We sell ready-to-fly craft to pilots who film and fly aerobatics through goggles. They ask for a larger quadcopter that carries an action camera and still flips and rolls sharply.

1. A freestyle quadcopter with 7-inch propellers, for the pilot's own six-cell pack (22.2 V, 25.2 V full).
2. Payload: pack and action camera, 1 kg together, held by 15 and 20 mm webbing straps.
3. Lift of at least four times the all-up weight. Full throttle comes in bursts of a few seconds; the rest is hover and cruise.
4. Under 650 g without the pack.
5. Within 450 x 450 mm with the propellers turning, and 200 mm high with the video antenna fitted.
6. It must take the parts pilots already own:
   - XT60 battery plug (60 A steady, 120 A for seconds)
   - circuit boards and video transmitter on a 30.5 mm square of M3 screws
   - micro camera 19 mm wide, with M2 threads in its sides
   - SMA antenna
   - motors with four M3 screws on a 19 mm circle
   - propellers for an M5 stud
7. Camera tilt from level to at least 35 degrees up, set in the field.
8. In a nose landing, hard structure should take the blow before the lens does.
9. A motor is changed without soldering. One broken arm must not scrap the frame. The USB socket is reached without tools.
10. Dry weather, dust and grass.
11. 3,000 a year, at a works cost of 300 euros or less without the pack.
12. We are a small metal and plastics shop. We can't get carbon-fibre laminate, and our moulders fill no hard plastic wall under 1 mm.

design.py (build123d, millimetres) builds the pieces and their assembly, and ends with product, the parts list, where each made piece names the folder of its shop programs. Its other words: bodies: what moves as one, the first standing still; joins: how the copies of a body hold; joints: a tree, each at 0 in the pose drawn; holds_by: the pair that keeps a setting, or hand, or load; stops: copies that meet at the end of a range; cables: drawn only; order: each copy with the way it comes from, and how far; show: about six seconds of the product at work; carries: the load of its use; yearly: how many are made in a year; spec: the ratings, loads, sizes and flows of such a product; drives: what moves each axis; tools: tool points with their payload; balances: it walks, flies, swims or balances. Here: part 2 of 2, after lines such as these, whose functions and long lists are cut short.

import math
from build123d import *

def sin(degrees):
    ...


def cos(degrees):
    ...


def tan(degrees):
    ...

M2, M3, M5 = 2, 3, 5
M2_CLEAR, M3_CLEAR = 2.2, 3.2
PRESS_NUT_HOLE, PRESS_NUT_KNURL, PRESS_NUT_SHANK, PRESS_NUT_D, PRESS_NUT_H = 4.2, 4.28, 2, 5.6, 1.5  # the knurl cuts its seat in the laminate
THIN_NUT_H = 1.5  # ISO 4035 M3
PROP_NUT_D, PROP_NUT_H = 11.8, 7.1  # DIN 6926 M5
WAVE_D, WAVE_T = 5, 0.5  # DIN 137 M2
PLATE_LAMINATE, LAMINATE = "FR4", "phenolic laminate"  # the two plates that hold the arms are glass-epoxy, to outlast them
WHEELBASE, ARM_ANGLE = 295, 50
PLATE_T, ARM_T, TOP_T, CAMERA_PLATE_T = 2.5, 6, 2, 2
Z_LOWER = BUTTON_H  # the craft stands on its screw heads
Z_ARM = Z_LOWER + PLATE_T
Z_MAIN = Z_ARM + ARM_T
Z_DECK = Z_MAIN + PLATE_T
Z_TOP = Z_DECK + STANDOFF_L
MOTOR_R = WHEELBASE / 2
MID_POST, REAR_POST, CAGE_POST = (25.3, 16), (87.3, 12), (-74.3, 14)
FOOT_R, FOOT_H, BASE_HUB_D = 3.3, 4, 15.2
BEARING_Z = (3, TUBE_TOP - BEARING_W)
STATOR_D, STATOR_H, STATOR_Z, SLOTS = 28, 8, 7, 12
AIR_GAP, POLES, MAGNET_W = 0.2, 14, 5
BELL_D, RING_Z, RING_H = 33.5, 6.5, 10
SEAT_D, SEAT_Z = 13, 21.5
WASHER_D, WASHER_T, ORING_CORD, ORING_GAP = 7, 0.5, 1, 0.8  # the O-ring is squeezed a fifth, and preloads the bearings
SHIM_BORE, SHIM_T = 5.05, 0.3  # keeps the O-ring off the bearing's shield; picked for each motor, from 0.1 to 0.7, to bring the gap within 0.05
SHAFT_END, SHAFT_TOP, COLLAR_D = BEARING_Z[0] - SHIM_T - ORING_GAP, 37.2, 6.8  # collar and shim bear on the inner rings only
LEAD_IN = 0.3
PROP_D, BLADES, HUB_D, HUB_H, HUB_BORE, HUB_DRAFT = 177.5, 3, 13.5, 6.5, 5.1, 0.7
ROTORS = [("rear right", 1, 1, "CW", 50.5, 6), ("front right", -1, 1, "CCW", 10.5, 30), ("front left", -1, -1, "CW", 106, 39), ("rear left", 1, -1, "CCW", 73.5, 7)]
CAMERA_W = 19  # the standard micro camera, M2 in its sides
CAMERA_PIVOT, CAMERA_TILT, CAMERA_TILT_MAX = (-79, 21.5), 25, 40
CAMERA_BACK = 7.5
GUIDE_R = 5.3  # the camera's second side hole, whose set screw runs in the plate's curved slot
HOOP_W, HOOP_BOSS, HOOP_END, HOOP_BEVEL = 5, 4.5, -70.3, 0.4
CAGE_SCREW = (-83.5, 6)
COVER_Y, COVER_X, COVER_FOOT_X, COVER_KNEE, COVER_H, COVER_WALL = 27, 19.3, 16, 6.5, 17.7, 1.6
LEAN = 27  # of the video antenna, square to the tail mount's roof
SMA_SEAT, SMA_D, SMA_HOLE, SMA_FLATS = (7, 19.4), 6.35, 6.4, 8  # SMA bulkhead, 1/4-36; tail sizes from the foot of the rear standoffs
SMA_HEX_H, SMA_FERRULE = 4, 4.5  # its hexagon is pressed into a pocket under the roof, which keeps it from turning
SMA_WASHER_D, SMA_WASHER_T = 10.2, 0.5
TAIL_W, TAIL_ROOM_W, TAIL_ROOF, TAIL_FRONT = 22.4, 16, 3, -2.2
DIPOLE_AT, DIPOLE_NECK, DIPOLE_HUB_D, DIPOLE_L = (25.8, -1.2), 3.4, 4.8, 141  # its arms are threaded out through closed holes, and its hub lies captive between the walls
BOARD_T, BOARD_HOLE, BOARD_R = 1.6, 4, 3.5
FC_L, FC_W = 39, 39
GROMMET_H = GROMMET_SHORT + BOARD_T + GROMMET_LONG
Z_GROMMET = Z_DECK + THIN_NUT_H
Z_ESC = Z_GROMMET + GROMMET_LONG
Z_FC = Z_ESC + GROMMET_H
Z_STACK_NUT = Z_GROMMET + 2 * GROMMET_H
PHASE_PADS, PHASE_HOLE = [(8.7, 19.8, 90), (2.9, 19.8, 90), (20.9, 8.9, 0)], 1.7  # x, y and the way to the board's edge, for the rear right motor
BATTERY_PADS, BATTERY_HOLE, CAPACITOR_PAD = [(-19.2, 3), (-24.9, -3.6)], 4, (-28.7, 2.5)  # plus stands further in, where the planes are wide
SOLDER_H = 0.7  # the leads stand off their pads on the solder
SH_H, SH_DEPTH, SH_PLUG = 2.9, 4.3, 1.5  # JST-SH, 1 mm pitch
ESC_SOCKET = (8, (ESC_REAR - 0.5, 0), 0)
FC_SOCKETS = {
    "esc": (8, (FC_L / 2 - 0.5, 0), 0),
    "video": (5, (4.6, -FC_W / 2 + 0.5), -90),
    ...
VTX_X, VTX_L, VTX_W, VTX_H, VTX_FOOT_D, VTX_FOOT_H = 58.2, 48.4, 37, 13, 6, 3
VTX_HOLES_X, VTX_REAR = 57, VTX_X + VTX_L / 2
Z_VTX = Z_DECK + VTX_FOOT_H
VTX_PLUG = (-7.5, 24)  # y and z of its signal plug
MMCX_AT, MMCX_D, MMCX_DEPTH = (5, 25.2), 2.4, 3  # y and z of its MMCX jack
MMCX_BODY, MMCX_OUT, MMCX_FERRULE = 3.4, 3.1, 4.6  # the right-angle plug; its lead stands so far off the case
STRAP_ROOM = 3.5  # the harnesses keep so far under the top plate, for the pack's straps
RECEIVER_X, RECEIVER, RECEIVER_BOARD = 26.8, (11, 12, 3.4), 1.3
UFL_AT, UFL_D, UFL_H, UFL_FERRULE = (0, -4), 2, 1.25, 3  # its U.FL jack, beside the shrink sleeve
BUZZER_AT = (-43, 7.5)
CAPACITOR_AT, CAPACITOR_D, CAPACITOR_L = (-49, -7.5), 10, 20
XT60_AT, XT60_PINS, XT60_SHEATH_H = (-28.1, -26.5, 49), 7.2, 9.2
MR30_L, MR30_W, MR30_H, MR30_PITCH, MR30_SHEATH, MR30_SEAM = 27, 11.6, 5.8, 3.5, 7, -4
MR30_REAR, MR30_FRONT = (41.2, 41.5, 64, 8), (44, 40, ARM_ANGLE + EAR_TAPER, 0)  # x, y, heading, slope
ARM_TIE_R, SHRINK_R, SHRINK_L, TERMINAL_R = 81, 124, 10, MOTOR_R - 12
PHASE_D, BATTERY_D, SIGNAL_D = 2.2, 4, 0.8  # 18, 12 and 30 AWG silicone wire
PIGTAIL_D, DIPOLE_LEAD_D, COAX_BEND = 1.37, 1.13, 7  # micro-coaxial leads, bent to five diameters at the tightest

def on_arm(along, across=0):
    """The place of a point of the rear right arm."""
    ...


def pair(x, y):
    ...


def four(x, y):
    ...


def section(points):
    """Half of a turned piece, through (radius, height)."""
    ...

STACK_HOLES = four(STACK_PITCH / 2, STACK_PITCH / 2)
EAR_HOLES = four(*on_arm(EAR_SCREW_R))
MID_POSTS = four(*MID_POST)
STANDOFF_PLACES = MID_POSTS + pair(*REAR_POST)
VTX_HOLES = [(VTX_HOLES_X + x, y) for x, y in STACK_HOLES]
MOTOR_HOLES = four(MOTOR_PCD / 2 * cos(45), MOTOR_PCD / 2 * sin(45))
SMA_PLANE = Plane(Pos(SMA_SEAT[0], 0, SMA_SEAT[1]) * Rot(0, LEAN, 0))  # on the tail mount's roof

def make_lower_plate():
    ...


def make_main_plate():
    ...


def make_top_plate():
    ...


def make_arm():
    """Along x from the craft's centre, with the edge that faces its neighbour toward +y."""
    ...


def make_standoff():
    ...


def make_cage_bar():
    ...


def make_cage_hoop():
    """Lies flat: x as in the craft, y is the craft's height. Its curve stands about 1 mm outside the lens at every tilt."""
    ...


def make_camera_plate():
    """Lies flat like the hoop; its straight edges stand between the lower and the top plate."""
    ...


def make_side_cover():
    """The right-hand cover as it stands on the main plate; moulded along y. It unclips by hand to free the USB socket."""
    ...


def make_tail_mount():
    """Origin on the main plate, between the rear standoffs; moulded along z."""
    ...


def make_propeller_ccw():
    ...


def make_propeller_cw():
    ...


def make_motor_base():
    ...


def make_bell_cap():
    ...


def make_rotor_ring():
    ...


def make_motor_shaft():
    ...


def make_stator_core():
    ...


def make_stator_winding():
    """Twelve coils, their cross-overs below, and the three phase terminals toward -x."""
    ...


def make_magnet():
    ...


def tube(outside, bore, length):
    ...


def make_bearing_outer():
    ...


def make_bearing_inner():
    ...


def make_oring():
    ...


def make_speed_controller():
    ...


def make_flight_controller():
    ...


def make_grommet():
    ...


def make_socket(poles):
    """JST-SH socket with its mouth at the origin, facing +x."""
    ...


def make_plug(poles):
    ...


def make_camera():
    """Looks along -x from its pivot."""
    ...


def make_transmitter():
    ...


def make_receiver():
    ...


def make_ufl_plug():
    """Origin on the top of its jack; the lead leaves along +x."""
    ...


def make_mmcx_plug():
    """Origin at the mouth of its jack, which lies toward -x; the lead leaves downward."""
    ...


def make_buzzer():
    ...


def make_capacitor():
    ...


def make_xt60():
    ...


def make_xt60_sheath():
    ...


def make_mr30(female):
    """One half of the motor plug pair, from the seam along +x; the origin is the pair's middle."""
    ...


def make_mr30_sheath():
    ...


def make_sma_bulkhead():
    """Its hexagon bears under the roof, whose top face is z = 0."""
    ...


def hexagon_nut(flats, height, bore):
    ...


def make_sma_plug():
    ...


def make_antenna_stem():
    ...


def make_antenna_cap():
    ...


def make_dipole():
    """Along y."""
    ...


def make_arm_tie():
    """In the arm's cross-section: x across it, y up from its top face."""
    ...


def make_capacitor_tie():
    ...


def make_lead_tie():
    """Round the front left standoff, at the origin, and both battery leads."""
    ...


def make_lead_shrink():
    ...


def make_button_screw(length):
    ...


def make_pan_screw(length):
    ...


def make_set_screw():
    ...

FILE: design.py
def make_press_nut():
    with BuildPart() as nut:
        revolve(section([(M3 / 2, -PRESS_NUT_SHANK), (PRESS_NUT_KNURL / 2 - 0.2, -PRESS_NUT_SHANK), (PRESS_NUT_KNURL / 2, LEAD_IN - PRESS_NUT_SHANK), (PRESS_NUT_KNURL / 2, 0),
                         (PRESS_NUT_D / 2, 0), (PRESS_NUT_D / 2, PRESS_NUT_H), (M3 / 2, PRESS_NUT_H)]), Axis.Z)
    return nut.part


def make_stack_nut():
    with BuildPart() as nut:
        add(hexagon_nut(5.5, 2.4, M3))
        revolve(section([(M3 / 2, 2), (2.6, 2), (2.6, 4, 0.6), (M3 / 2, 4)]), Axis.Z)  # holds the nylon insert
    return nut.part


def make_prop_nut():
    with BuildPart() as nut:
        add(hexagon_nut(8, 5.6, M5))
        revolve(section([(M5 / 2, 0), (PROP_NUT_D / 2, 0), (PROP_NUT_D / 2, 1), (3.8, 1.8), (3.8, PROP_NUT_H, 0.9), (M5 / 2, PROP_NUT_H)]), Axis.Z)
    return nut.part


# ---------------------------------------------------------------- places

FLIP = Rot(180, 0, 0)
STAND = Rot(90, 0, 0)  # stands a flat piece up, its thickness toward -y
HEADINGS = [math.degrees(math.atan2(sy * sin(ARM_ANGLE), sx * cos(ARM_ANGLE))) for _, sx, sy, *_ in ROTORS]
ARM_PLACES = [Rot(0, 0, heading) * (Pos(0, 0, Z_ARM) if sx * sy > 0 else Pos(0, 0, Z_MAIN) * FLIP) for heading, (_, sx, sy, *_) in zip(HEADINGS, ROTORS)]
MOTOR_XY = four(*on_arm(MOTOR_R))
MOTORS = [Pos(x, y, Z_MAIN) * Rot(0, 0, heading) for (x, y), heading in zip(MOTOR_XY, HEADINGS)]
BELLS = [Pos(x, y, Z_MAIN) * Rot(0, 0, rotor[5]) for (x, y), rotor in zip(MOTOR_XY, ROTORS)]
PROPELLERS = {hand: [Pos(x, y, Z_MAIN + SEAT_Z) * Rot(0, 0, rotor[4]) for (x, y), rotor in zip(MOTOR_XY, ROTORS) if rotor[3] == hand] for hand in ("CW", "CCW")}
CAMERA = Pos(CAMERA_PIVOT[0], 0, CAMERA_PIVOT[1]) * Rot(0, CAMERA_TILT, 0)
TAIL = Pos(REAR_POST[0], 0, Z_DECK)
SMA = TAIL * SMA_PLANE.location
MMCX = Pos(VTX_REAR, *MMCX_AT)
UFL = Pos(RECEIVER_X + UFL_AT[0], UFL_AT[1], Z_DECK + RECEIVER_BOARD + UFL_H)
CAGE_Y = CAMERA_W / 2 + CAMERA_PLATE_T


def plug_place(sx, sy):
    """A motor plug pair lies on its arm; the rear ones ride up onto the main plate's ear."""
    x, y, heading, slope = MR30_REAR if sx > 0 else MR30_FRONT
    z = Z_MAIN + MR30_H / 2 + (MR30_L / 2 + 7) * sin(slope)
    return Pos(sx * x, sy * y, z) * Rot(0, 0, math.degrees(math.atan2(sy * sin(heading), sx * cos(heading)))) * Rot(0, slope, 0)


def socket_place(socket, board_z):
    _, (x, y), way = socket
    return Pos(x, y, board_z + BOARD_T + SH_H / 2) * Rot(0, 0, way)


MOTOR_PLUGS = [plug_place(sx, sy) for _, sx, sy, *_ in ROTORS]
SOCKETS = {poles: [socket_place(s, z) for s, z in [(ESC_SOCKET, Z_ESC), *((s, Z_FC) for s in FC_SOCKETS.values())] if s[0] == poles] for poles, *_ in FC_SOCKETS.values()}
ARM_TIES = [Rot(0, 0, heading) * Pos(ARM_TIE_R, 0, Z_MAIN) * Rot(0, 0, 90 * sx * sy) * STAND for heading, (_, sx, sy, *_) in zip(HEADINGS, ROTORS)]


# ---------------------------------------------------------------- wiring

INSULATION = {"black": "#202022", "red": "#e8402f", "white": "#f0f0ec", "yellow": "#e6c632", "green": "#2f9a55", "blue": "#3466c4", "orange": "#ee8a2b", "grey": "#8c8c90", "brown": "#c48a68"}


def stations(corners, radius, across, width):
    """Point, direction and sideways vector along a ribbon whose tightest wire is bent to the radius."""
    points = [Vector(c) for c in corners]
    way, side = (points[1] - points[0]).normalized(), Vector(across)
    out = [(points[0], way, side)]
    for corner, after in zip(points[1:-1], points[2:]):
        onward = (after - corner).normalized()
        turn, normal = way.get_angle(onward), way.cross(onward).normalized()
        outward, pole, steps = way.cross(normal), Axis((0, 0, 0), normal), math.ceil(turn / 50)
        spoke = outward * (radius + abs(outward.dot(side)) * width / 2)
        centre = corner - way * spoke.length * tan(turn / 2) - spoke
        for k in range(steps + 1):
            angle = turn * k / steps
            at = centre + spoke.rotate(pole, angle)
            if (at - out[-1][0]).dot(out[-1][1]) > 0.7:
                out.append((at, way.rotate(pole, angle), side.rotate(pole, angle)))
        way, side = onward, side.rotate(pole, turn)
    if (points[-1] - out[-1][0]).dot(way) < 0.7:
        out.pop()
    return out + [(points[-1], way, side)]


def loom(corners, d, colours, radius=None, across=(0, 1, 0), ends_on="frame"):
    """Wires side by side at the plugs' 1 mm pitch, one for each colour."""
    width = len(colours) - 1
    run = stations(corners, radius or 3.1 * d, across, width)
    bodies = ["frame"] * (len(run) - 1) + [ends_on]
    return [{"d": d, "finish": f"{INSULATION[colour]} plastic",
             "through": [[body, [round(v, 2) for v in at + side * (k - width / 2)], [round(v, 3) for v in way]] for body, (at, way, side) in zip(bodies, run)]}
            for k, colour in enumerate(colours)]


def spot(place, x=0, y=0, z=0):
    return (place * Pos(x, y, z)).position


def phase_leads(sx, sy, plug, motor):
    """From the undersides of the speed controller's pads along the deck, round the standoff to the plug, and from there along the arm to the coils."""
    pad_z, low = Z_ESC - SOLDER_H - PHASE_D / 2, Z_DECK + PHASE_D / 2
    lanes = [(10, 30.5, low + 0.6, 1), (7.7, 32.8, low + 0.6, -1), (PHASE_PADS[2][1], 31.6, pad_z + 0.6, 0)]  # y of the run, x and z of the turn, pole; the last rides on the others
    leads = []
    for (pad_x, pad_y, way), (lane, turn_x, z, pole) in zip(PHASE_PADS, lanes):
        y = pole * sx * sy * MR30_PITCH
        near = [(pad_x, pad_y, pad_z)] + [(pad_x, lane, low)] * bool(way) + [(turn_x, lane, z)] + [(turn_x, 19.5, z + 2.2)] * (sx > 0)
        leads += loom([(sx * a, sy * b, c) for a, b, c in near] + [spot(plug, -MR30_L / 2 - 2.5, y), spot(plug, -MR30_L / 2, y)], PHASE_D, ["black"])
        at_plug, y, lie = y, pole * sx * sy * PHASE_D, PHASE_D / 2
        leads += loom([spot(plug, MR30_L / 2, at_plug), spot(plug, MR30_L / 2 + 2.2, at_plug), spot(motor, ARM_TIE_R - MOTOR_R - 0.5, y, lie + 0.4), spot(motor, -47, y * 1.1, lie + 1.4),
                       spot(motor, SHRINK_R - MOTOR_R - 4, y, lie + 0.5), spot(motor, TERMINAL_R - MOTOR_R, y, lie + 0.5)], PHASE_D, ["black"])
    return leads


def harness(socket, corners, colours, ends_on="frame"):
    """Signal wires from a plug on the flight controller."""
    place = socket_place(socket, Z_FC)
    across = spot(place, y=1) - spot(place)
    return loom([spot(place, SH_PLUG), *corners], SIGNAL_D, colours, across=across, ends_on=ends_on)


def wiring():
    cables = [lead for (_, sx, sy, *_), plug, motor in zip(ROTORS, MOTOR_PLUGS, MOTORS) for lead in phase_leads(sx, sy, plug, motor)]
    (plus, minus), pad_z, (x, y, z) = BATTERY_PADS, Z_ESC + BOARD_T + SOLDER_H + BATTERY_D / 2, XT60_AT
    plus_x, minus_x = x - XT60_PINS / 2, x + XT60_PINS / 2
    cables += loom([(*plus, pad_z), (-54, plus[1], 22), (-56, -32, 19), (plus_x - 1, -36.5, 17.5), (plus_x, y, 32), (plus_x, y, z)], BATTERY_D, ["red"], 12)
    cables += loom([(*minus, pad_z), (-49.5, minus[1], 19), (-50.5, -28.5, 19), (minus_x - 0.5, -32, 16.8), (minus_x, y, 31), (minus_x, y, z)], BATTERY_D, ["black"], 12)
    can_x, can_y, can_z = CAPACITOR_AT[0] + CAPACITOR_L / 2, CAPACITOR_AT[1], Z_ARM + CAPACITOR_D / 2
    for side, colour in ((1, "red"), (-1, "black")):
        leg_x, leg_y = CAPACITOR_PAD[0], side * CAPACITOR_PAD[1]
        cables += loom([(can_x, can_y + leg_y, can_z), (can_x + 2.5, can_y + leg_y, can_z), (-34, leg_y - 2, 14), (leg_x - 2.5, leg_y, Z_ESC - 0.5), (leg_x, leg_y, Z_ESC - 0.5)], 1, [colour])
    fc_z, esc_z = Z_FC + BOARD_T + SH_H / 2, Z_ESC + BOARD_T + SH_H / 2
    crest, over, esc_plug = fc_z + 6.1, Z_TOP - STRAP_ROOM, ESC_SOCKET[1][0] + SH_PLUG
    cables += loom([(FC_L / 2 + 1, 0, fc_z), (esc_plug + 3.7, 0, fc_z), (esc_plug + 3.7, 0, esc_z), (esc_plug, 0, esc_z)], SIGNAL_D, ["red", "black", "white", "yellow", "green", "blue", "orange", "grey"], 3.6)
    cables += harness(FC_SOCKETS["camera"], [(-48, -4, 28.5), (-58, -1, 29.5), (-62, 0, 19.5), spot(CAMERA, CAMERA_BACK + 2, 0, 5)], ["red", "black", "yellow"], ends_on="camera")
    plug_x, plug_y, under = BUZZER_AT[0] + 7.5, BUZZER_AT[1], 16
    cables += harness(FC_SOCKETS["buzzer"], [(-29, 4, fc_z), (-46, plug_y + 1.5, fc_z), (-46, plug_y + 1.5, under), (plug_x, plug_y, under), (plug_x, plug_y, Z_ARM + 6.6)], ["red", "black"])
    (video_x, _), (radio_x, _), bight = FC_SOCKETS["video"][1], FC_SOCKETS["receiver"][1], -FC_W / 2 - 4.6
    (video_y, video_z), radio_y = VTX_PLUG, 2
    cables += harness(FC_SOCKETS["video"], [(video_x, bight, fc_z), (video_x, bight, crest), (video_x, -15, over), (video_x, video_y, over), (28.5, video_y, over), (29.5, video_y, video_z), (VTX_X - VTX_L / 2 - 1, video_y, video_z)],
                      ["red", "black", "grey", "yellow", "white"])
    cables += harness(FC_SOCKETS["receiver"], [(radio_x, bight, fc_z), (radio_x, bight, crest), (radio_x, -15, over), (radio_x, radio_y, over), (RECEIVER_X + 4, radio_y, over), (RECEIVER_X + 4, radio_y, Z_DECK + RECEIVER[2])],
                      ["red", "black", "green", "blue"])
    return cables + aerial_leads()


def aerial_leads():
    """Both lie on the deck under the transmitter: the pigtail in a loop that takes up the antenna's sway, the dipole's lead with a bight."""
    tail, plug, lie = spot(SMA, z=-TAIL_ROOF - SMA_HEX_H - SMA_FERRULE), spot(MMCX, MMCX_OUT, 0, -MMCX_FERRULE), Z_DECK + PIGTAIL_D / 2
    foot = tail - Vector(UP_ANTENNA) * (tail.Z - lie) / cos(LEAN)
    loop = [(72, 0, lie), (64, -3.5, lie), (50, -3.5, lie), (50, 11.5, lie), (64, 11.5, lie), (74, plug.Y, lie)]
    hub, jack, lie_thin = spot(TAIL, DIPOLE_AT[0] - DIPOLE_HUB_D / 2, 0, DIPOLE_AT[1]), spot(UFL, UFL_FERRULE), Z_DECK + DIPOLE_LEAD_D / 2
    bight = [(41, jack.Y, lie_thin), (52, -16, lie_thin), (60, -16, lie_thin), (70, -5, lie_thin), (96, -5, lie_thin), (105, 0, hub.Z)]
    return loom([tail, foot, *loop, (plug.X, plug.Y, lie), plug], PIGTAIL_D, ["brown"], COAX_BEND) + loom([jack, jack + Vector(2, 0, 0), *bight, hub], DIPOLE_LEAD_D, ["black"], COAX_BEND)


# ---------------------------------------------------------------- order of assembly

ABOVE, BELOW, LEFT, RIGHT, AHEAD, BEHIND = [0, 0, 1], [0, 0, -1], [0, -1, 0], [0, 1, 0], [-1, 0, 0], [1, 0, 0]
UP_ANTENNA = [sin(LEAN), 0, cos(LEAN)]


def copies(name, count, group=0):
    """The names of one group of so many copies."""
    return [f"{name}-{group * count + k + 1}" for k in range(count)]


def put(names, way, travel):
    return {"put": [names] if isinstance(names, str) else names, "from": list(way), "travel": travel}


def rotor_copies(k):
    hand = ROTORS[k][3]
    single = ["Motor shaft", "Bell cap", "Rotor ring", "Preload shim", "Preload ring", "Shaft washer", "Shaft screw", "Propeller nut"]
    return [f"{name}-{k + 1}" for name in single] + copies("Magnet", POLES, k) + copies("Bearing inner ring", 2, k) + [f"Propeller {hand}-{k // 2 + 1}"]


def motor_steps(k):
    n = k + 1
    bearing = lambda j: [f"Bearing outer ring-{2 * k + j}", f"Bearing inner ring-{2 * k + j}"]
    return [{"group": f"bell {n}", "steps": [{"put": [f"Motor shaft-{n}"]}, put(f"Bell cap-{n}", ABOVE, 25), put(f"Rotor ring-{n}", BELOW, 20), put(copies("Magnet", POLES, k), BELOW, 20)]},
            {"group": f"motor {n}", "steps": [{"put": [f"Motor base-{n}"]}, put(bearing(1), BELOW, 12), put(bearing(2), ABOVE, 10), put([f"Stator core-{n}", f"Stator winding-{n}"], ABOVE, 22),
                                              put(f"@bell {n}", ABOVE, 22), put(f"Preload shim-{n}", BELOW, 8), put(f"Preload ring-{n}", BELOW, 8), put(f"Shaft washer-{n}", BELOW, 8), put(f"Shaft screw-{n}", BELOW, 12)]}]


def plug_steps(k):
    n, along = k + 1, spot(MOTOR_PLUGS[k], 1) - spot(MOTOR_PLUGS[k])
    return [{"group": f"motor plug {n}", "steps": [{"put": [f"Motor socket-{n}", f"Motor socket sheath-{n}"]}, put([f"Motor plug-{n}", f"Motor plug sheath-{n}"], along, 10)]},
            put(f"@motor plug {n}", ABOVE, 40)]


FC_PLUG_IN = ["Socket 8P-2", *(f"Socket {poles}P-1" for poles in SOCKETS if poles != 8)]


def order():
    """The stack and root screws go in first and stand on their heads, as pins that locate each arm twice and then the main plate."""
    return [
        *[step for k in range(4) for step in motor_steps(k)],
        {"group": "cage", "steps": [{"put": ["Cage bar-1"]}, put("Camera plate-1", RIGHT, 10), put("Cage hoop-1", RIGHT, 10), put("Cage screw-1", RIGHT, 16), put("Camera-1", LEFT, 25), put("Camera washer-1", RIGHT, 8), put(["Camera screw-1", "Guide screw-1"], RIGHT, 12),
                                    put("Camera plate-2", LEFT, 10), put("Cage hoop-2", LEFT, 10), put("Camera washer-2", LEFT, 8), put(["Cage screw-2", "Camera screw-2", "Guide screw-2"], LEFT, 16)]},
        {"group": "lower board", "steps": [{"put": ["Speed controller-1"]}, put("Socket 8P-1", ABOVE, 8), put(copies("Grommet", 4), BELOW, 10), put("Plug 8P-1", BEHIND, 6)]},
        {"group": "upper board", "steps": [{"put": ["Flight controller-1"]}, put(FC_PLUG_IN, ABOVE, 8), put(copies("Grommet", 4, 1), BELOW, 10)]},
        {"group": "tail", "steps": [{"put": ["Tail mount-1"]}, put("Antenna socket-1", [-v for v in UP_ANTENNA], 45), put("Antenna washer-1", UP_ANTENNA, 12), put("Antenna socket nut-1", UP_ANTENNA, 12),
                                    {"put": ["Dipole-1"], "in_place": "threaded"}]},
        {"group": "transmitter", "steps": [{"put": ["Video transmitter-1"]}, put("Pigtail plug-1", BEHIND, 6)]},
        {"put": ["Lower plate-1"]}, put(copies("Press nut", 4), BELOW, 6), put(copies("Stack screw", 4) + copies("Root screw", 4), BELOW, 36),
        *[put(arm, ABOVE, 32) for arm in copies("Arm", 4)], put("Main plate-1", ABOVE, 26), put(copies("Deck nut", 4), ABOVE, 24), put(copies("Ear screw", 4), ABOVE, 16),
        put(["Plate screw-7", "Plate screw-8"], BELOW, 12), put(copies("Standoff", 6), ABOVE, 26),
        put([f"@motor {n}" for n in (1, 2, 3, 4)], ABOVE, 20), put(copies("Motor screw", 16), BELOW, 14), {"put": copies("Lead sleeve", 4), "in_place": "threaded"},
        put("@cage", ABOVE, 40), put(copies("Hoop screw", 2, 1), BELOW, 12),
        put(["Capacitor-1", "Buzzer-1", "Receiver-1"], ABOVE, 35), {"put": ["Capacitor tie-1"], "in_place": "tied"},
        put("@tail", ABOVE, 32), put("Dipole plug-1", ABOVE, 10), {"put": ["@transmitter"], "path": [[-1.5, 0, 0], [0, 0, 30]]}, put(copies("Transmitter screw", 4), BELOW, 14),
        put("@lower board", ABOVE, 25), put("@upper board", ABOVE, 20), put(copies("Stack nut", 4), ABOVE, 10),
        put("Plug 8P-2", BEHIND, 5), put(["Plug 5P-1", "Plug 4P-1"], LEFT, 5), put(["Plug 3P-1", "Plug 2P-1"], AHEAD, 5),
        *[step for k in range(4) for step in plug_steps(k)], {"put": copies("Arm tie", 4), "in_place": "tied"},
        *[{"put": [cover], "path": [[0, 8 * side, 0], [0, 0, 30]]} for cover, side in zip(copies("Side cover", 2), (1, -1))],
        put(["Battery plug-1", "Battery plug sheath-1"], ABOVE, 20), {"put": ["Lead tie-1"], "in_place": "tied"},
        put("Top plate-1", ABOVE, 40), put(copies("Plate screw", 6) + copies("Hoop screw", 2), ABOVE, 12),
        put(["Antenna plug-1", "Antenna stem-1", "Antenna cap-1"], UP_ANTENNA, 15),
        put(copies("Propeller CW", 2) + copies("Propeller CCW", 2), ABOVE, 20), put(copies("Propeller nut", 4), ABOVE, 14),
    ]


def locked_screws():
    """Screws and what they are screwed into."""
    standoffs, hoops = copies("Standoff", 6), copies("Cage hoop", 2)
    seats = {"Ear screw": copies("Press nut", 4), "Stack screw": copies("Deck nut", 4), "Root screw": standoffs[:4], "Plate screw": standoffs + standoffs[4:], "Hoop screw": hoops * 2,
             "Cage screw": ["Cage bar-1"] * 2, "Guide screw": ["Camera-1"] * 2, "Transmitter screw": ["Video transmitter-1"] * 4,
             "Motor screw": [base for base in copies("Motor base", 4) for _ in MOTOR_HOLES], "Shaft screw": copies("Motor shaft", 4)}
    return [both for name, into in seats.items() for both in zip(copies(name, len(into)), into)]


def joins():
    out = [[nut, "Lower plate-1", "press"] for nut in copies("Press nut", 4)]
    out += [[screw, seat, "glue"] for screw, seat in locked_screws()]  # medium thread lock, which a key undoes; the guide screws take a surface-curing, low-bloom grade for plastics
    for k in range(4):
        n = k + 1
        out += [[ring, f"Motor base-{n}", "glue"] for ring in copies("Bearing outer ring", 2, k)]  # retaining compound, 175 C
        out += [[magnet, f"Rotor ring-{n}", "glue"] for magnet in copies("Magnet", POLES, k)]  # epoxy, 180 C, as on stator and ring
        out += [[f"Stator core-{n}", f"Motor base-{n}", "glue"], [f"Rotor ring-{n}", f"Bell cap-{n}", "glue"], [f"Bell cap-{n}", f"Motor shaft-{n}", "press"], [f"Arm tie-{n}", f"Arm-{n}", "tie"]]
    out += [[socket, "Flight controller-1", "solder"] for socket in FC_PLUG_IN] + [["Socket 8P-1", "Speed controller-1", "solder"]]
    out += [[f"Plug {poles}P-{k + 1}", f"Socket {poles}P-{k + 1}", "press"] for poles, places in SOCKETS.items() for k in range(len(places))]  # the plugs' friction lock, which fingers undo
    out += [["Pigtail plug-1", "Video transmitter-1", "press"], ["Dipole plug-1", "Receiver-1", "press"]]  # their snap rings are left out
    out += [[f"Side cover-{cover}", f"Standoff-{post}", "snap"] for cover, post in ((1, 1), (1, 2), (2, 3), (2, 4))] + [["Tail mount-1", f"Standoff-{post}", "press"] for post in (5, 6)]
    out += [["Receiver-1", "Main plate-1", "glue"], ["Buzzer-1", "Lower plate-1", "glue"]]  # double-sided foam tape
    return out + [["Dipole-1", "Tail mount-1", "press"], ["Capacitor tie-1", "Capacitor-1", "tie"], ["Capacitor tie-1", "Lower plate-1", "tie"], ["Lead tie-1", "Standoff-3", "tie"]]


def thread(male, d, pitch, start, end):
    return {"male": male, "d": d, "pitch": pitch, "from": list(start), "to": list(end)}


def made(folder, material, finish, **more):
    return {"folder": folder, "material": material, "finish": finish, **more}


def bought(name, material, finish, grams, **more):
    return {"bought": name, "material": material, "finish": finish, "grams": grams, **more}


CARBON, BLACK, ANODISED = "#2e2e30 plastic", "#1c1c1e plastic", "black anodised"
STATOR = "wound stator 2808 for a brushless motor, 12 slots, 1100 KV, 25.2 V, 40 A"
XT60, MR30 = "XT60H battery plug with sheath, 60 A, 120 A peak", "MR30 three-pole motor plug pair with sheaths, 30 A"
ANTENNA, TIE = "5.8 GHz circular antenna 160 mm, SMA", "cable tie 2.5 x 100, nylon, 80 N"
SMA_PITCH = 25.4 / 36
MOTOR_RATED, MOTOR_PEAK, MOTOR_RPM = 0.13, 0.35, 21000  # N m at 15 A, a quarter of the battery plug's steady current, and at the peak current; 8.7 mN m an ampere
VOLTS, PACK_AMPS, PEAK_AMPS = 22.2, 120, 40  # the pack's volts, the limit set on its current, and the most through one motor
PAYLOAD = 1  # kg: the pack and an action camera. With it a rotor hovers at 9,000 rpm and 0.05 N m
THRUST = 23  # N a rotor on a full pack, at 22,000 rpm and 0.34 N m, of which the blades' thick section takes 0.02; with all four at once the limit leaves 18 N each

if __name__ == "__main__":
    arm, standoff, hoop, camera_plate, cover = make_arm(), make_standoff(), make_cage_hoop(), make_camera_plate(), make_side_cover()
    base, core, winding, outer, inner = make_motor_base(), make_stator_core(), make_stator_winding(), make_bearing_outer(), make_bearing_inner()
    shaft, cap, ring, magnet, oring = make_motor_shaft(), make_bell_cap(), make_rotor_ring(), make_magnet(), make_oring()
    cw, ccw, prop_nut, washer = make_propeller_cw(), make_propeller_ccw(), make_prop_nut(), tube(WASHER_D, M3_CLEAR, WASHER_T)
    screw = {length: make_button_screw(length) for length in (6, 8, 10, 12, 16, 32)}
    cage_screw, camera_screw, press_nut, stack_nut = make_pan_screw(12), make_pan_screw(6), make_press_nut(), make_stack_nut()
    grommet, deck_nut, shim, arm_tie, shrink = make_grommet(), hexagon_nut(5.5, THIN_NUT_H, M3), tube(COLLAR_D, SHIM_BORE, SHIM_T), make_arm_tie(), make_lead_shrink()
    male, female, sheath, set_screw, wave_washer = make_mr30(False), make_mr30(True), make_mr30_sheath(), make_set_screw(), tube(WAVE_D, M2_CLEAR, WAVE_T)
    socket, plug = ({poles: make(poles) for poles in SOCKETS} for make in (make_socket, make_plug))
    assembly = Compound(children=[
        Pos(0, 0, Z_LOWER) * make_lower_plate(),  # Lower plate-1
        Pos(0, 0, Z_MAIN) * make_main_plate(),  # Main plate-1
        Pos(0, 0, Z_TOP) * make_top_plate(),  # Top plate-1
        *[place * arm for place in ARM_PLACES],  # Arm
        *[Pos(x, y, Z_DECK) * standoff for x, y in STANDOFF_PLACES],  # Standoff
        *[Pos(x, y, Z_LOWER) * FLIP * press_nut for x, y in EAR_HOLES],  # Press nut
        *[Pos(x, y, Z_DECK) * deck_nut for x, y in STACK_HOLES],  # Deck nut
        *[Pos(x, y, Z_DECK) * screw[12] for x, y in EAR_HOLES],  # Ear screw
        *[Pos(x, y, Z_LOWER) * FLIP * screw[32] for x, y in STACK_HOLES],  # Stack screw
        *[Pos(x, y, Z_LOWER) * FLIP * screw[16] for x, y in MID_POSTS],  # Root screw
        *[Pos(x, y, Z_TOP + TOP_T) * screw[8] for x, y in STANDOFF_PLACES],  # Plate screw
        *[Pos(x, y, Z_MAIN) * FLIP * screw[8] for x, y in pair(*REAR_POST)],  # Plate screw
        *[Pos(x, y, Z_TOP + TOP_T) * screw[6] for x, y in pair(*CAGE_POST)],  # Hoop screw
        *[Pos(x, y, Z_LOWER) * FLIP * screw[6] for x, y in pair(*CAGE_POST)],  # Hoop screw
        *[Pos(0, y, 0) * STAND * hoop for y in (CAGE_Y + HOOP_W, -CAGE_Y)],  # Cage hoop
        *[Pos(0, y, 0) * STAND * camera_plate for y in (CAGE_Y, -CAMERA_W / 2)],  # Camera plate
        Pos(CAGE_SCREW[0], CAMERA_W / 2, CAGE_SCREW[1]) * STAND * make_cage_bar(),  # Cage bar-1
        *[Pos(CAGE_SCREW[0], s * (CAGE_Y + HOOP_W), CAGE_SCREW[1]) * Rot(-90 * s, 0, 0) * cage_screw for s in (1, -1)],  # Cage screw
        CAMERA * make_camera(),  # Camera-1
        *[CAMERA * Pos(0, s * CAGE_Y, 0) * Rot(-90 * s, 0, 0) * wave_washer for s in (1, -1)],  # Camera washer
        *[CAMERA * Pos(0, s * (CAGE_Y + WAVE_T), 0) * Rot(-90 * s, 0, 0) * camera_screw for s in (1, -1)],  # Camera screw
        *[CAMERA * Pos(GUIDE_R, s * CAGE_Y, 0) * Rot(-90 * s, 0, 0) * set_screw for s in (1, -1)],  # Guide screw
        *[Pos(0, 0, Z_DECK) * Rot(0, 0, angle) * cover for angle in (0, 180)],  # Side cover
        TAIL * make_tail_mount(),  # Tail mount-1
        *[motor * base for motor in MOTORS],  # Motor base
        *[motor * core for motor in MOTORS],  # Stator core
        *[motor * winding for motor in MOTORS],  # Stator winding
        *[motor * Pos(0, 0, z) * outer for motor in MOTORS for z in BEARING_Z],  # Bearing outer ring
        *[motor * Pos(0, 0, z) * inner for motor in MOTORS for z in BEARING_Z],  # Bearing inner ring
        *[motor * Pos(x, y, -ARM_T) * FLIP * screw[10] for motor in MOTORS for x, y in MOTOR_HOLES],  # Motor screw
        *[bell * shaft for bell in BELLS],  # Motor shaft
        *[bell * cap for bell in BELLS],  # Bell cap
        *[bell * Pos(0, 0, RING_Z) * ring for bell in BELLS],  # Rotor ring
        *[bell * Pos(0, 0, STATOR_Z) * Rot(0, 0, k * 360 / POLES) * magnet for bell in BELLS for k in range(POLES)],  # Magnet
        *[bell * Pos(0, 0, SHAFT_END + ORING_GAP) * shim for bell in BELLS],  # Preload shim
        *[bell * Pos(0, 0, SHAFT_END + ORING_GAP / 2) * oring for bell in BELLS],  # Preload ring
        *[bell * Pos(0, 0, SHAFT_END - WASHER_T) * washer for bell in BELLS],  # Shaft washer
        *[bell * Pos(0, 0, SHAFT_END - WASHER_T) * FLIP * screw[6] for bell in BELLS],  # Shaft screw
        *[place * cw for place in PROPELLERS["CW"]],  # Propeller CW
        *[place * ccw for place in PROPELLERS["CCW"]],  # Propeller CCW
        *[bell * Pos(0, 0, SEAT_Z + HUB_H) * prop_nut for bell in BELLS],  # Propeller nut
        Pos(0, 0, Z_ESC) * make_speed_controller(),  # Speed controller-1
        Pos(0, 0, Z_FC) * make_flight_controller(),  # Flight controller-1
        *[Pos(x, y, Z_GROMMET + level * GROMMET_H) * FLIP * grommet for level in (1, 2) for x, y in STACK_HOLES],  # Grommet
        *[Pos(x, y, Z_STACK_NUT) * stack_nut for x, y in STACK_HOLES],  # Stack nut
        *[place * socket[8] for place in SOCKETS[8]],  # Socket 8P
        *[place * socket[5] for place in SOCKETS[5]],  # Socket 5P
        *[place * socket[4] for place in SOCKETS[4]],  # Socket 4P
        *[place * socket[3] for place in SOCKETS[3]],  # Socket 3P
        *[place * socket[2] for place in SOCKETS[2]],  # Socket 2P
        *[place * plug[8] for place in SOCKETS[8]],  # Plug 8P
        *[place * plug[5] for place in SOCKETS[5]],  # Plug 5P
        *[place * plug[4] for place in SOCKETS[4]],  # Plug 4P
        *[place * plug[3] for place in SOCKETS[3]],  # Plug 3P
        *[place * plug[2] for place in SOCKETS[2]],  # Plug 2P
        Pos(*CAPACITOR_AT, Z_ARM + CAPACITOR_D / 2) * make_capacitor(),  # Capacitor-1
        Pos(*BUZZER_AT, Z_ARM) * make_buzzer(),  # Buzzer-1
        Pos(RECEIVER_X, 0, Z_DECK) * make_receiver(),  # Receiver-1
        Pos(VTX_X, 0, Z_VTX) * make_transmitter(),  # Video transmitter-1
        MMCX * make_mmcx_plug(),  # Pigtail plug-1
        UFL * make_ufl_plug(),  # Dipole plug-1
        *[Pos(x, y, Z_MAIN) * FLIP * screw[8] for x, y in VTX_HOLES],  # Transmitter screw
        SMA * make_sma_bulkhead(),  # Antenna socket-1
        SMA * tube(SMA_WASHER_D, SMA_HOLE, SMA_WASHER_T),  # Antenna washer-1
        SMA * Pos(0, 0, SMA_WASHER_T) * hexagon_nut(SMA_FLATS, 2, SMA_D),  # Antenna socket nut-1
        SMA * Pos(0, 0, 3) * make_sma_plug(),  # Antenna plug-1
        SMA * make_antenna_stem(),  # Antenna stem-1
        SMA * make_antenna_cap(),  # Antenna cap-1
        TAIL * Pos(DIPOLE_AT[0], 0, DIPOLE_AT[1]) * make_dipole(),  # Dipole-1
        Pos(XT60_AT) * make_xt60_sheath(),  # Battery plug sheath-1
        Pos(XT60_AT) * Pos(0, 0, XT60_SHEATH_H) * make_xt60(),  # Battery plug-1
        *[place * male for place in MOTOR_PLUGS],  # Motor plug
        *[place * Rot(0, 0, 180) * female for place in MOTOR_PLUGS],  # Motor socket
        *[place * sheath for place in MOTOR_PLUGS],  # Motor plug sheath
        *[place * Rot(0, 0, 180) * sheath for place in MOTOR_PLUGS],  # Motor socket sheath
        *[motor * Pos(SHRINK_R - MOTOR_R, 0, 0) * shrink for motor in MOTORS],  # Lead sleeve
        *[place * arm_tie for place in ARM_TIES],  # Arm tie
        Pos(*CAPACITOR_AT, Z_ARM + CAPACITOR_D / 2) * Rot(0, 0, 90) * STAND * make_capacitor_tie(),  # Capacitor tie-1

        Pos(-MID_POST[0], -MID_POST[1], (Z_DECK + COVER_H + Z_TOP) / 2) * make_lead_tie(),  # Lead tie-1
    ])

product = {
    "name": "7-inch 6S FPV freestyle quadcopter",
    "yearly": 3000,
    "balances": True,
    "pieces": {
        "Lower plate": made("lower_plate", PLATE_LAMINATE, CARBON),
        "Main plate": made("main_plate", PLATE_LAMINATE, CARBON),
        "Top plate": made("top_plate", LAMINATE, "#48484a plastic"),
        "Arm": made("arm", LAMINATE, CARBON),
        "Camera plate": made("camera_plate", LAMINATE, CARBON),
        "Cage hoop": made("cage_hoop", "aluminium 7075-T6", ANODISED),
        "Cage bar": made("cage_bar", "aluminium 6061-T6", ANODISED),
        "Standoff": made("standoff", "aluminium 6061-T6", ANODISED),
        "Side cover": made("side_cover", "TPU", "#2a2a2c plastic"),
        "Tail mount": made("tail_mount", "TPU", BLACK),
        "Propeller CW": made("propeller_cw", "PC", "#625e5d plastic"),
        "Propeller CCW": made("propeller_ccw", "PC", "#625e5d plastic"),
        "Motor base": made("motor_base", "aluminium 7075-T6", ANODISED),
        "Bell cap": made("bell_cap", "aluminium 7075-T6", ANODISED),
        "Rotor ring": made("rotor_ring", "mild steel S235", "black paint"),
        "Motor shaft": made("motor_shaft", "stainless steel 420", "stainless steel"),
        "Speed controller": made("speed_controller", "FR4", BLACK),
        "Flight controller": made("flight_controller", "FR4", BLACK),
        "Stator core": bought(STATOR, "electrical steel", "dark grey paint", 18),
        "Stator winding": bought(STATOR, "copper", "copper", 10),
        "Magnet": bought("arc magnet N52SH 8 x 5 x 1.1", "neodymium", "nickel", 0.33),
        "Bearing outer ring": {"bought": "BEARING 685"},
        "Bearing inner ring": {"bought": "BEARING 685"},
        "Preload shim": bought("shim ring 5 x 6.8, brass, from a set of 0.1 to 0.7 in steps of 0.05", "brass", "brass", 0.04),
        "Preload ring": {"bought": "ORING 5x1"},
        "Shaft washer": {"bought": "ISO7089 M3"},
        "Propeller nut": bought("flanged nylon-insert lock nut M5, DIN 6926", "steel", "blackened steel", 1.9, threads=[thread(False, M5, 0.8, (0, 0, 0), (0, 0, PROP_NUT_H))]),
        **{name: {"bought": f"ISO7380 M3x{length}", "finish": "blackened steel"} for name, length in
           (("Shaft screw", 6), ("Hoop screw", 6), ("Plate screw", 8), ("Motor screw", 10), ("Transmitter screw", 8), ("Ear screw", 12), ("Root screw", 16), ("Stack screw", 32))},
        **{name: {"bought": standard, "finish": "blackened steel"} for name, standard in
           (("Cage screw", "ISO7045 M2x12"), ("Camera screw", "ISO7045 M2x6"), ("Camera washer", "DIN137 M2"), ("Guide screw", "ISO4026 M2x5"))},
        "Press nut": bought("knurled broaching press nut M3 for laminate, hole 4.2, shank 2", "steel", "zinc steel", 0.3, threads=[thread(False, M3, 0.5, (0, 0, -PRESS_NUT_SHANK), (0, 0, PRESS_NUT_H))]),
        "Stack nut": {"bought": "ISO10511 M3"},
        "Deck nut": {"bought": "ISO4035 M3"},
        "Grommet": bought("silicone damping grommet M3 for a 4 mm board hole", "silicone", "#6fb7d6 rubber", 0.15),
        **{f"Socket {poles}P": bought(f"JST-SH socket, {poles} poles, 1 A", "nylon", "#e8e2d0 plastic", 0.03 * poles) for poles in SOCKETS},
        **{f"Plug {poles}P": bought(f"JST-SH keyed plug, {poles} poles, 1 A", "nylon", "white plastic", 0.02 * poles) for poles in SOCKETS},
        "Capacitor": bought("electrolytic capacitor 1000 uF 35 V, low ESR, 10 x 20", "aluminium", BLACK, 3),
        "Camera": bought("FPV micro camera 19 x 19, 5 V 0.6 W", "ABS", BLACK, 8, threads=[thread(False, M2, 0.4, (x, s * CAMERA_W / 2, 0), (x, s * (CAMERA_W / 2 - 4), 0)) for s in (1, -1) for x in (0, GUIDE_R)]),
        "Video transmitter": bought("5.8 GHz video transmitter module in a finned case on four feet, MMCX, 9 V 6 W, 1.6 W radiated", "aluminium", ANODISED, 30,
                                    threads=[thread(False, M3, 0.5, (x - VTX_X, y, -VTX_FOOT_H), (x - VTX_X, y, 4)) for x, y in VTX_HOLES]),
        "Receiver": bought("868/915 MHz radio receiver module in shrink sleeve, on foam tape, U.FL, 5 V 0.5 W", "FR4", "#4a4a52 plastic", 1.5),
        "Buzzer": bought("finder buzzer module on foam tape, two leads, 5 V 0.4 W", "FR4", BLACK, 2.5),
        "Dipole": bought("868/915 MHz T dipole antenna with coaxial lead", "TPE", BLACK, 3.5),
        "Dipole plug": bought("U.FL plug, crimped on the dipole's 1.13 coaxial lead", "brass", "gold", 0.05),
        "Pigtail plug": bought("right-angle MMCX plug, crimped on the pigtail", "brass", "gold", 0.5),
        "Antenna washer": bought("SMA panel washer 6.4 x 10.2 x 0.5", "steel", "blackened steel", 0.2),
        "Antenna socket": bought("SMA bulkhead socket of a 1.37 coaxial pigtail, 100 long", "brass", "gold", 3, threads=[thread(True, SMA_D, SMA_PITCH, (0, 0, -TAIL_ROOF), (0, 0, 7.5))]),
        "Antenna socket nut": bought("SMA panel nut 1/4-36", "brass", "gold", 0.4, threads=[thread(False, SMA_D, SMA_PITCH, (0, 0, 0), (0, 0, 2))]),
        "Antenna plug": bought(ANTENNA, "brass", "gold", 2.7, threads=[thread(False, SMA_D, SMA_PITCH, (0, 0, 0), (0, 0, 4.5))]),
        "Antenna stem": bought(ANTENNA, "copper", BLACK, 6),
        "Antenna cap": bought(ANTENNA, "PC", "#f1edf3 plastic", 2.5),
        "Battery plug": bought(XT60, "nylon", "#f7c437 plastic", 3.4),
        "Battery plug sheath": bought(XT60, "nylon", "#626266 plastic", 0.8),
        "Motor plug": bought(MR30, "nylon", "#f7c437 plastic", 1),
        "Motor socket": bought(MR30, "nylon", "#f7c437 plastic", 1),
        "Motor plug sheath": bought(MR30, "nylon", "#626266 plastic", 0.3),
        "Motor socket sheath": bought(MR30, "nylon", "#626266 plastic", 0.3),
        "Lead sleeve": bought("heat-shrink sleeve 6 x 10", "polyolefin", BLACK, 0.1),
        **{name: bought(TIE, "pa66", BLACK, 0.2, flexible=True) for name in ("Arm tie", "Capacitor tie", "Lead tie")},
    },
    "bodies": {"frame": ["Lower plate-1"], **{f"{rotor[0]} rotor": rotor_copies(k) for k, rotor in enumerate(ROTORS)}, "camera": ["Camera-1", *copies("Camera screw", 2), *copies("Camera washer", 2), *copies("Guide screw", 2)]},
    "joins": joins(),
    "joints": [
        *[{"name": rotor[0], "type": "hinge", "on": "frame", "moves": f"{rotor[0]} rotor", "at": [x, y, Z_MAIN + STATOR_Z], "axis": BELOW if rotor[3] == "CW" else ABOVE} for rotor, (x, y) in zip(ROTORS, MOTOR_XY)],
        {"name": "camera tilt", "type": "hinge", "on": "frame", "moves": "camera", "at": list(CAMERA.position), "axis": RIGHT, "range": [-CAMERA_TILT, CAMERA_TILT_MAX - CAMERA_TILT], "holds_by": ["Camera screw-1", "Camera plate-1"]},
    ],
    "stops": [{"joint": "camera tilt", "at": at, "between": ["Guide screw-1", "Camera plate-1"]} for at in (-CAMERA_TILT, CAMERA_TILT_MAX - CAMERA_TILT)],
    "drives": [{"joint": rotor[0], "by": [f"Stator core-{k + 1}", f"Rotor ring-{k + 1}"], "rated": MOTOR_RATED, "peak": MOTOR_PEAK, "speed": MOTOR_RPM * 6, "brake": False} for k, rotor in enumerate(ROTORS)],
    "tools": [{"on": "Top plate-1", "at": [0, 0, Z_TOP + TOP_T], "payload_kg": PAYLOAD}],
    "carries": [{"on": ["Top plate-1"], "newtons": 60}],  # the payload in a climb at full thrust
    # Supply rails and what hangs on them
    # VBAT  six-cell pack at the XT60, 22.2 V (25.2 V full), 12 A in a hover, 120 A at full throttle: 12 AWG to the speed controller
    #       the shunts' reading goes to all four motor processors, which hold the pack's current to the XT60's 120 A
    #       the capacitor and two flat clamps (27 V stand-off, 33 V at 40 A each) keep the rail under the capacitor's 35 V, the converters' 36 V and the transistors' 40 V
    #       four three-phase bridges, each laid out for 40 A: three 18 AWG leads and an MR30 pair to each stator; back-EMF stands for an encoder
    #       a motor takes 30 A at full throttle, and 40 A only while it speeds up or leads a roll; a second of that warms an MR30 pin by 5 K
    #       eight-wire harness to the flight controller, 0.4 A: VBAT, ground, four throttle signals, current reading, telemetry
    # 10 V  step-down on the speed controller, 0.6 A: gate drivers, and a 3.3 V regulator of 0.25 A for its four processors
    # 9 V   step-down on the flight controller, 2 A: video transmitter, 0.7 A, by five wires (9 V, two grounds, video, control), and on by the pigtail to the video antenna
    # 5 V   step-down on the flight controller, 2.5 A: camera (three wires), buzzer (two), receiver (four, and its coaxial lead to the dipole), 0.3 A together
    # 3.3 V regulator on the flight controller, 0.5 A, from the 5 V or from USB: processor, gyro, barometer, overlay chip, log memory
    # Stop  the radio's arm switch, or loss of link, takes the throttle signals away; pulling the XT60 cuts all
    #       if that switch is already on when the pack is plugged in, the flight controller refuses to start the motors
    #       a fused XT60 adapter in the box serves the first plug-in after a crash or repair
    #       such a craft has no fuse and no propeller guards; the pack is the pilot's own and is charged off the craft
    "cables": wiring(),
    "order": order(),
    "show": [
        {"move": {"camera tilt": -CAMERA_TILT}, "seconds": 0.7},
        {"move": {"camera tilt": CAMERA_TILT_MAX - CAMERA_TILT}, "seconds": 0.8},
        {"move": {rotor[0]: 360 for rotor in ROTORS}, "seconds": 1.5},
        {"move": {rotor[0]: 2520 for rotor in ROTORS}, "seconds": 3, "steady": True},
    ],
    "spec": {"grams": 579, "volts": VOLTS,
             "loads": [{"on": base, "newtons": THRUST, "way": ABOVE, "at": [x, y, Z_MAIN + FOOT_H]} for base, (x, y) in zip(copies("Motor base", 4), MOTOR_XY)]},
}
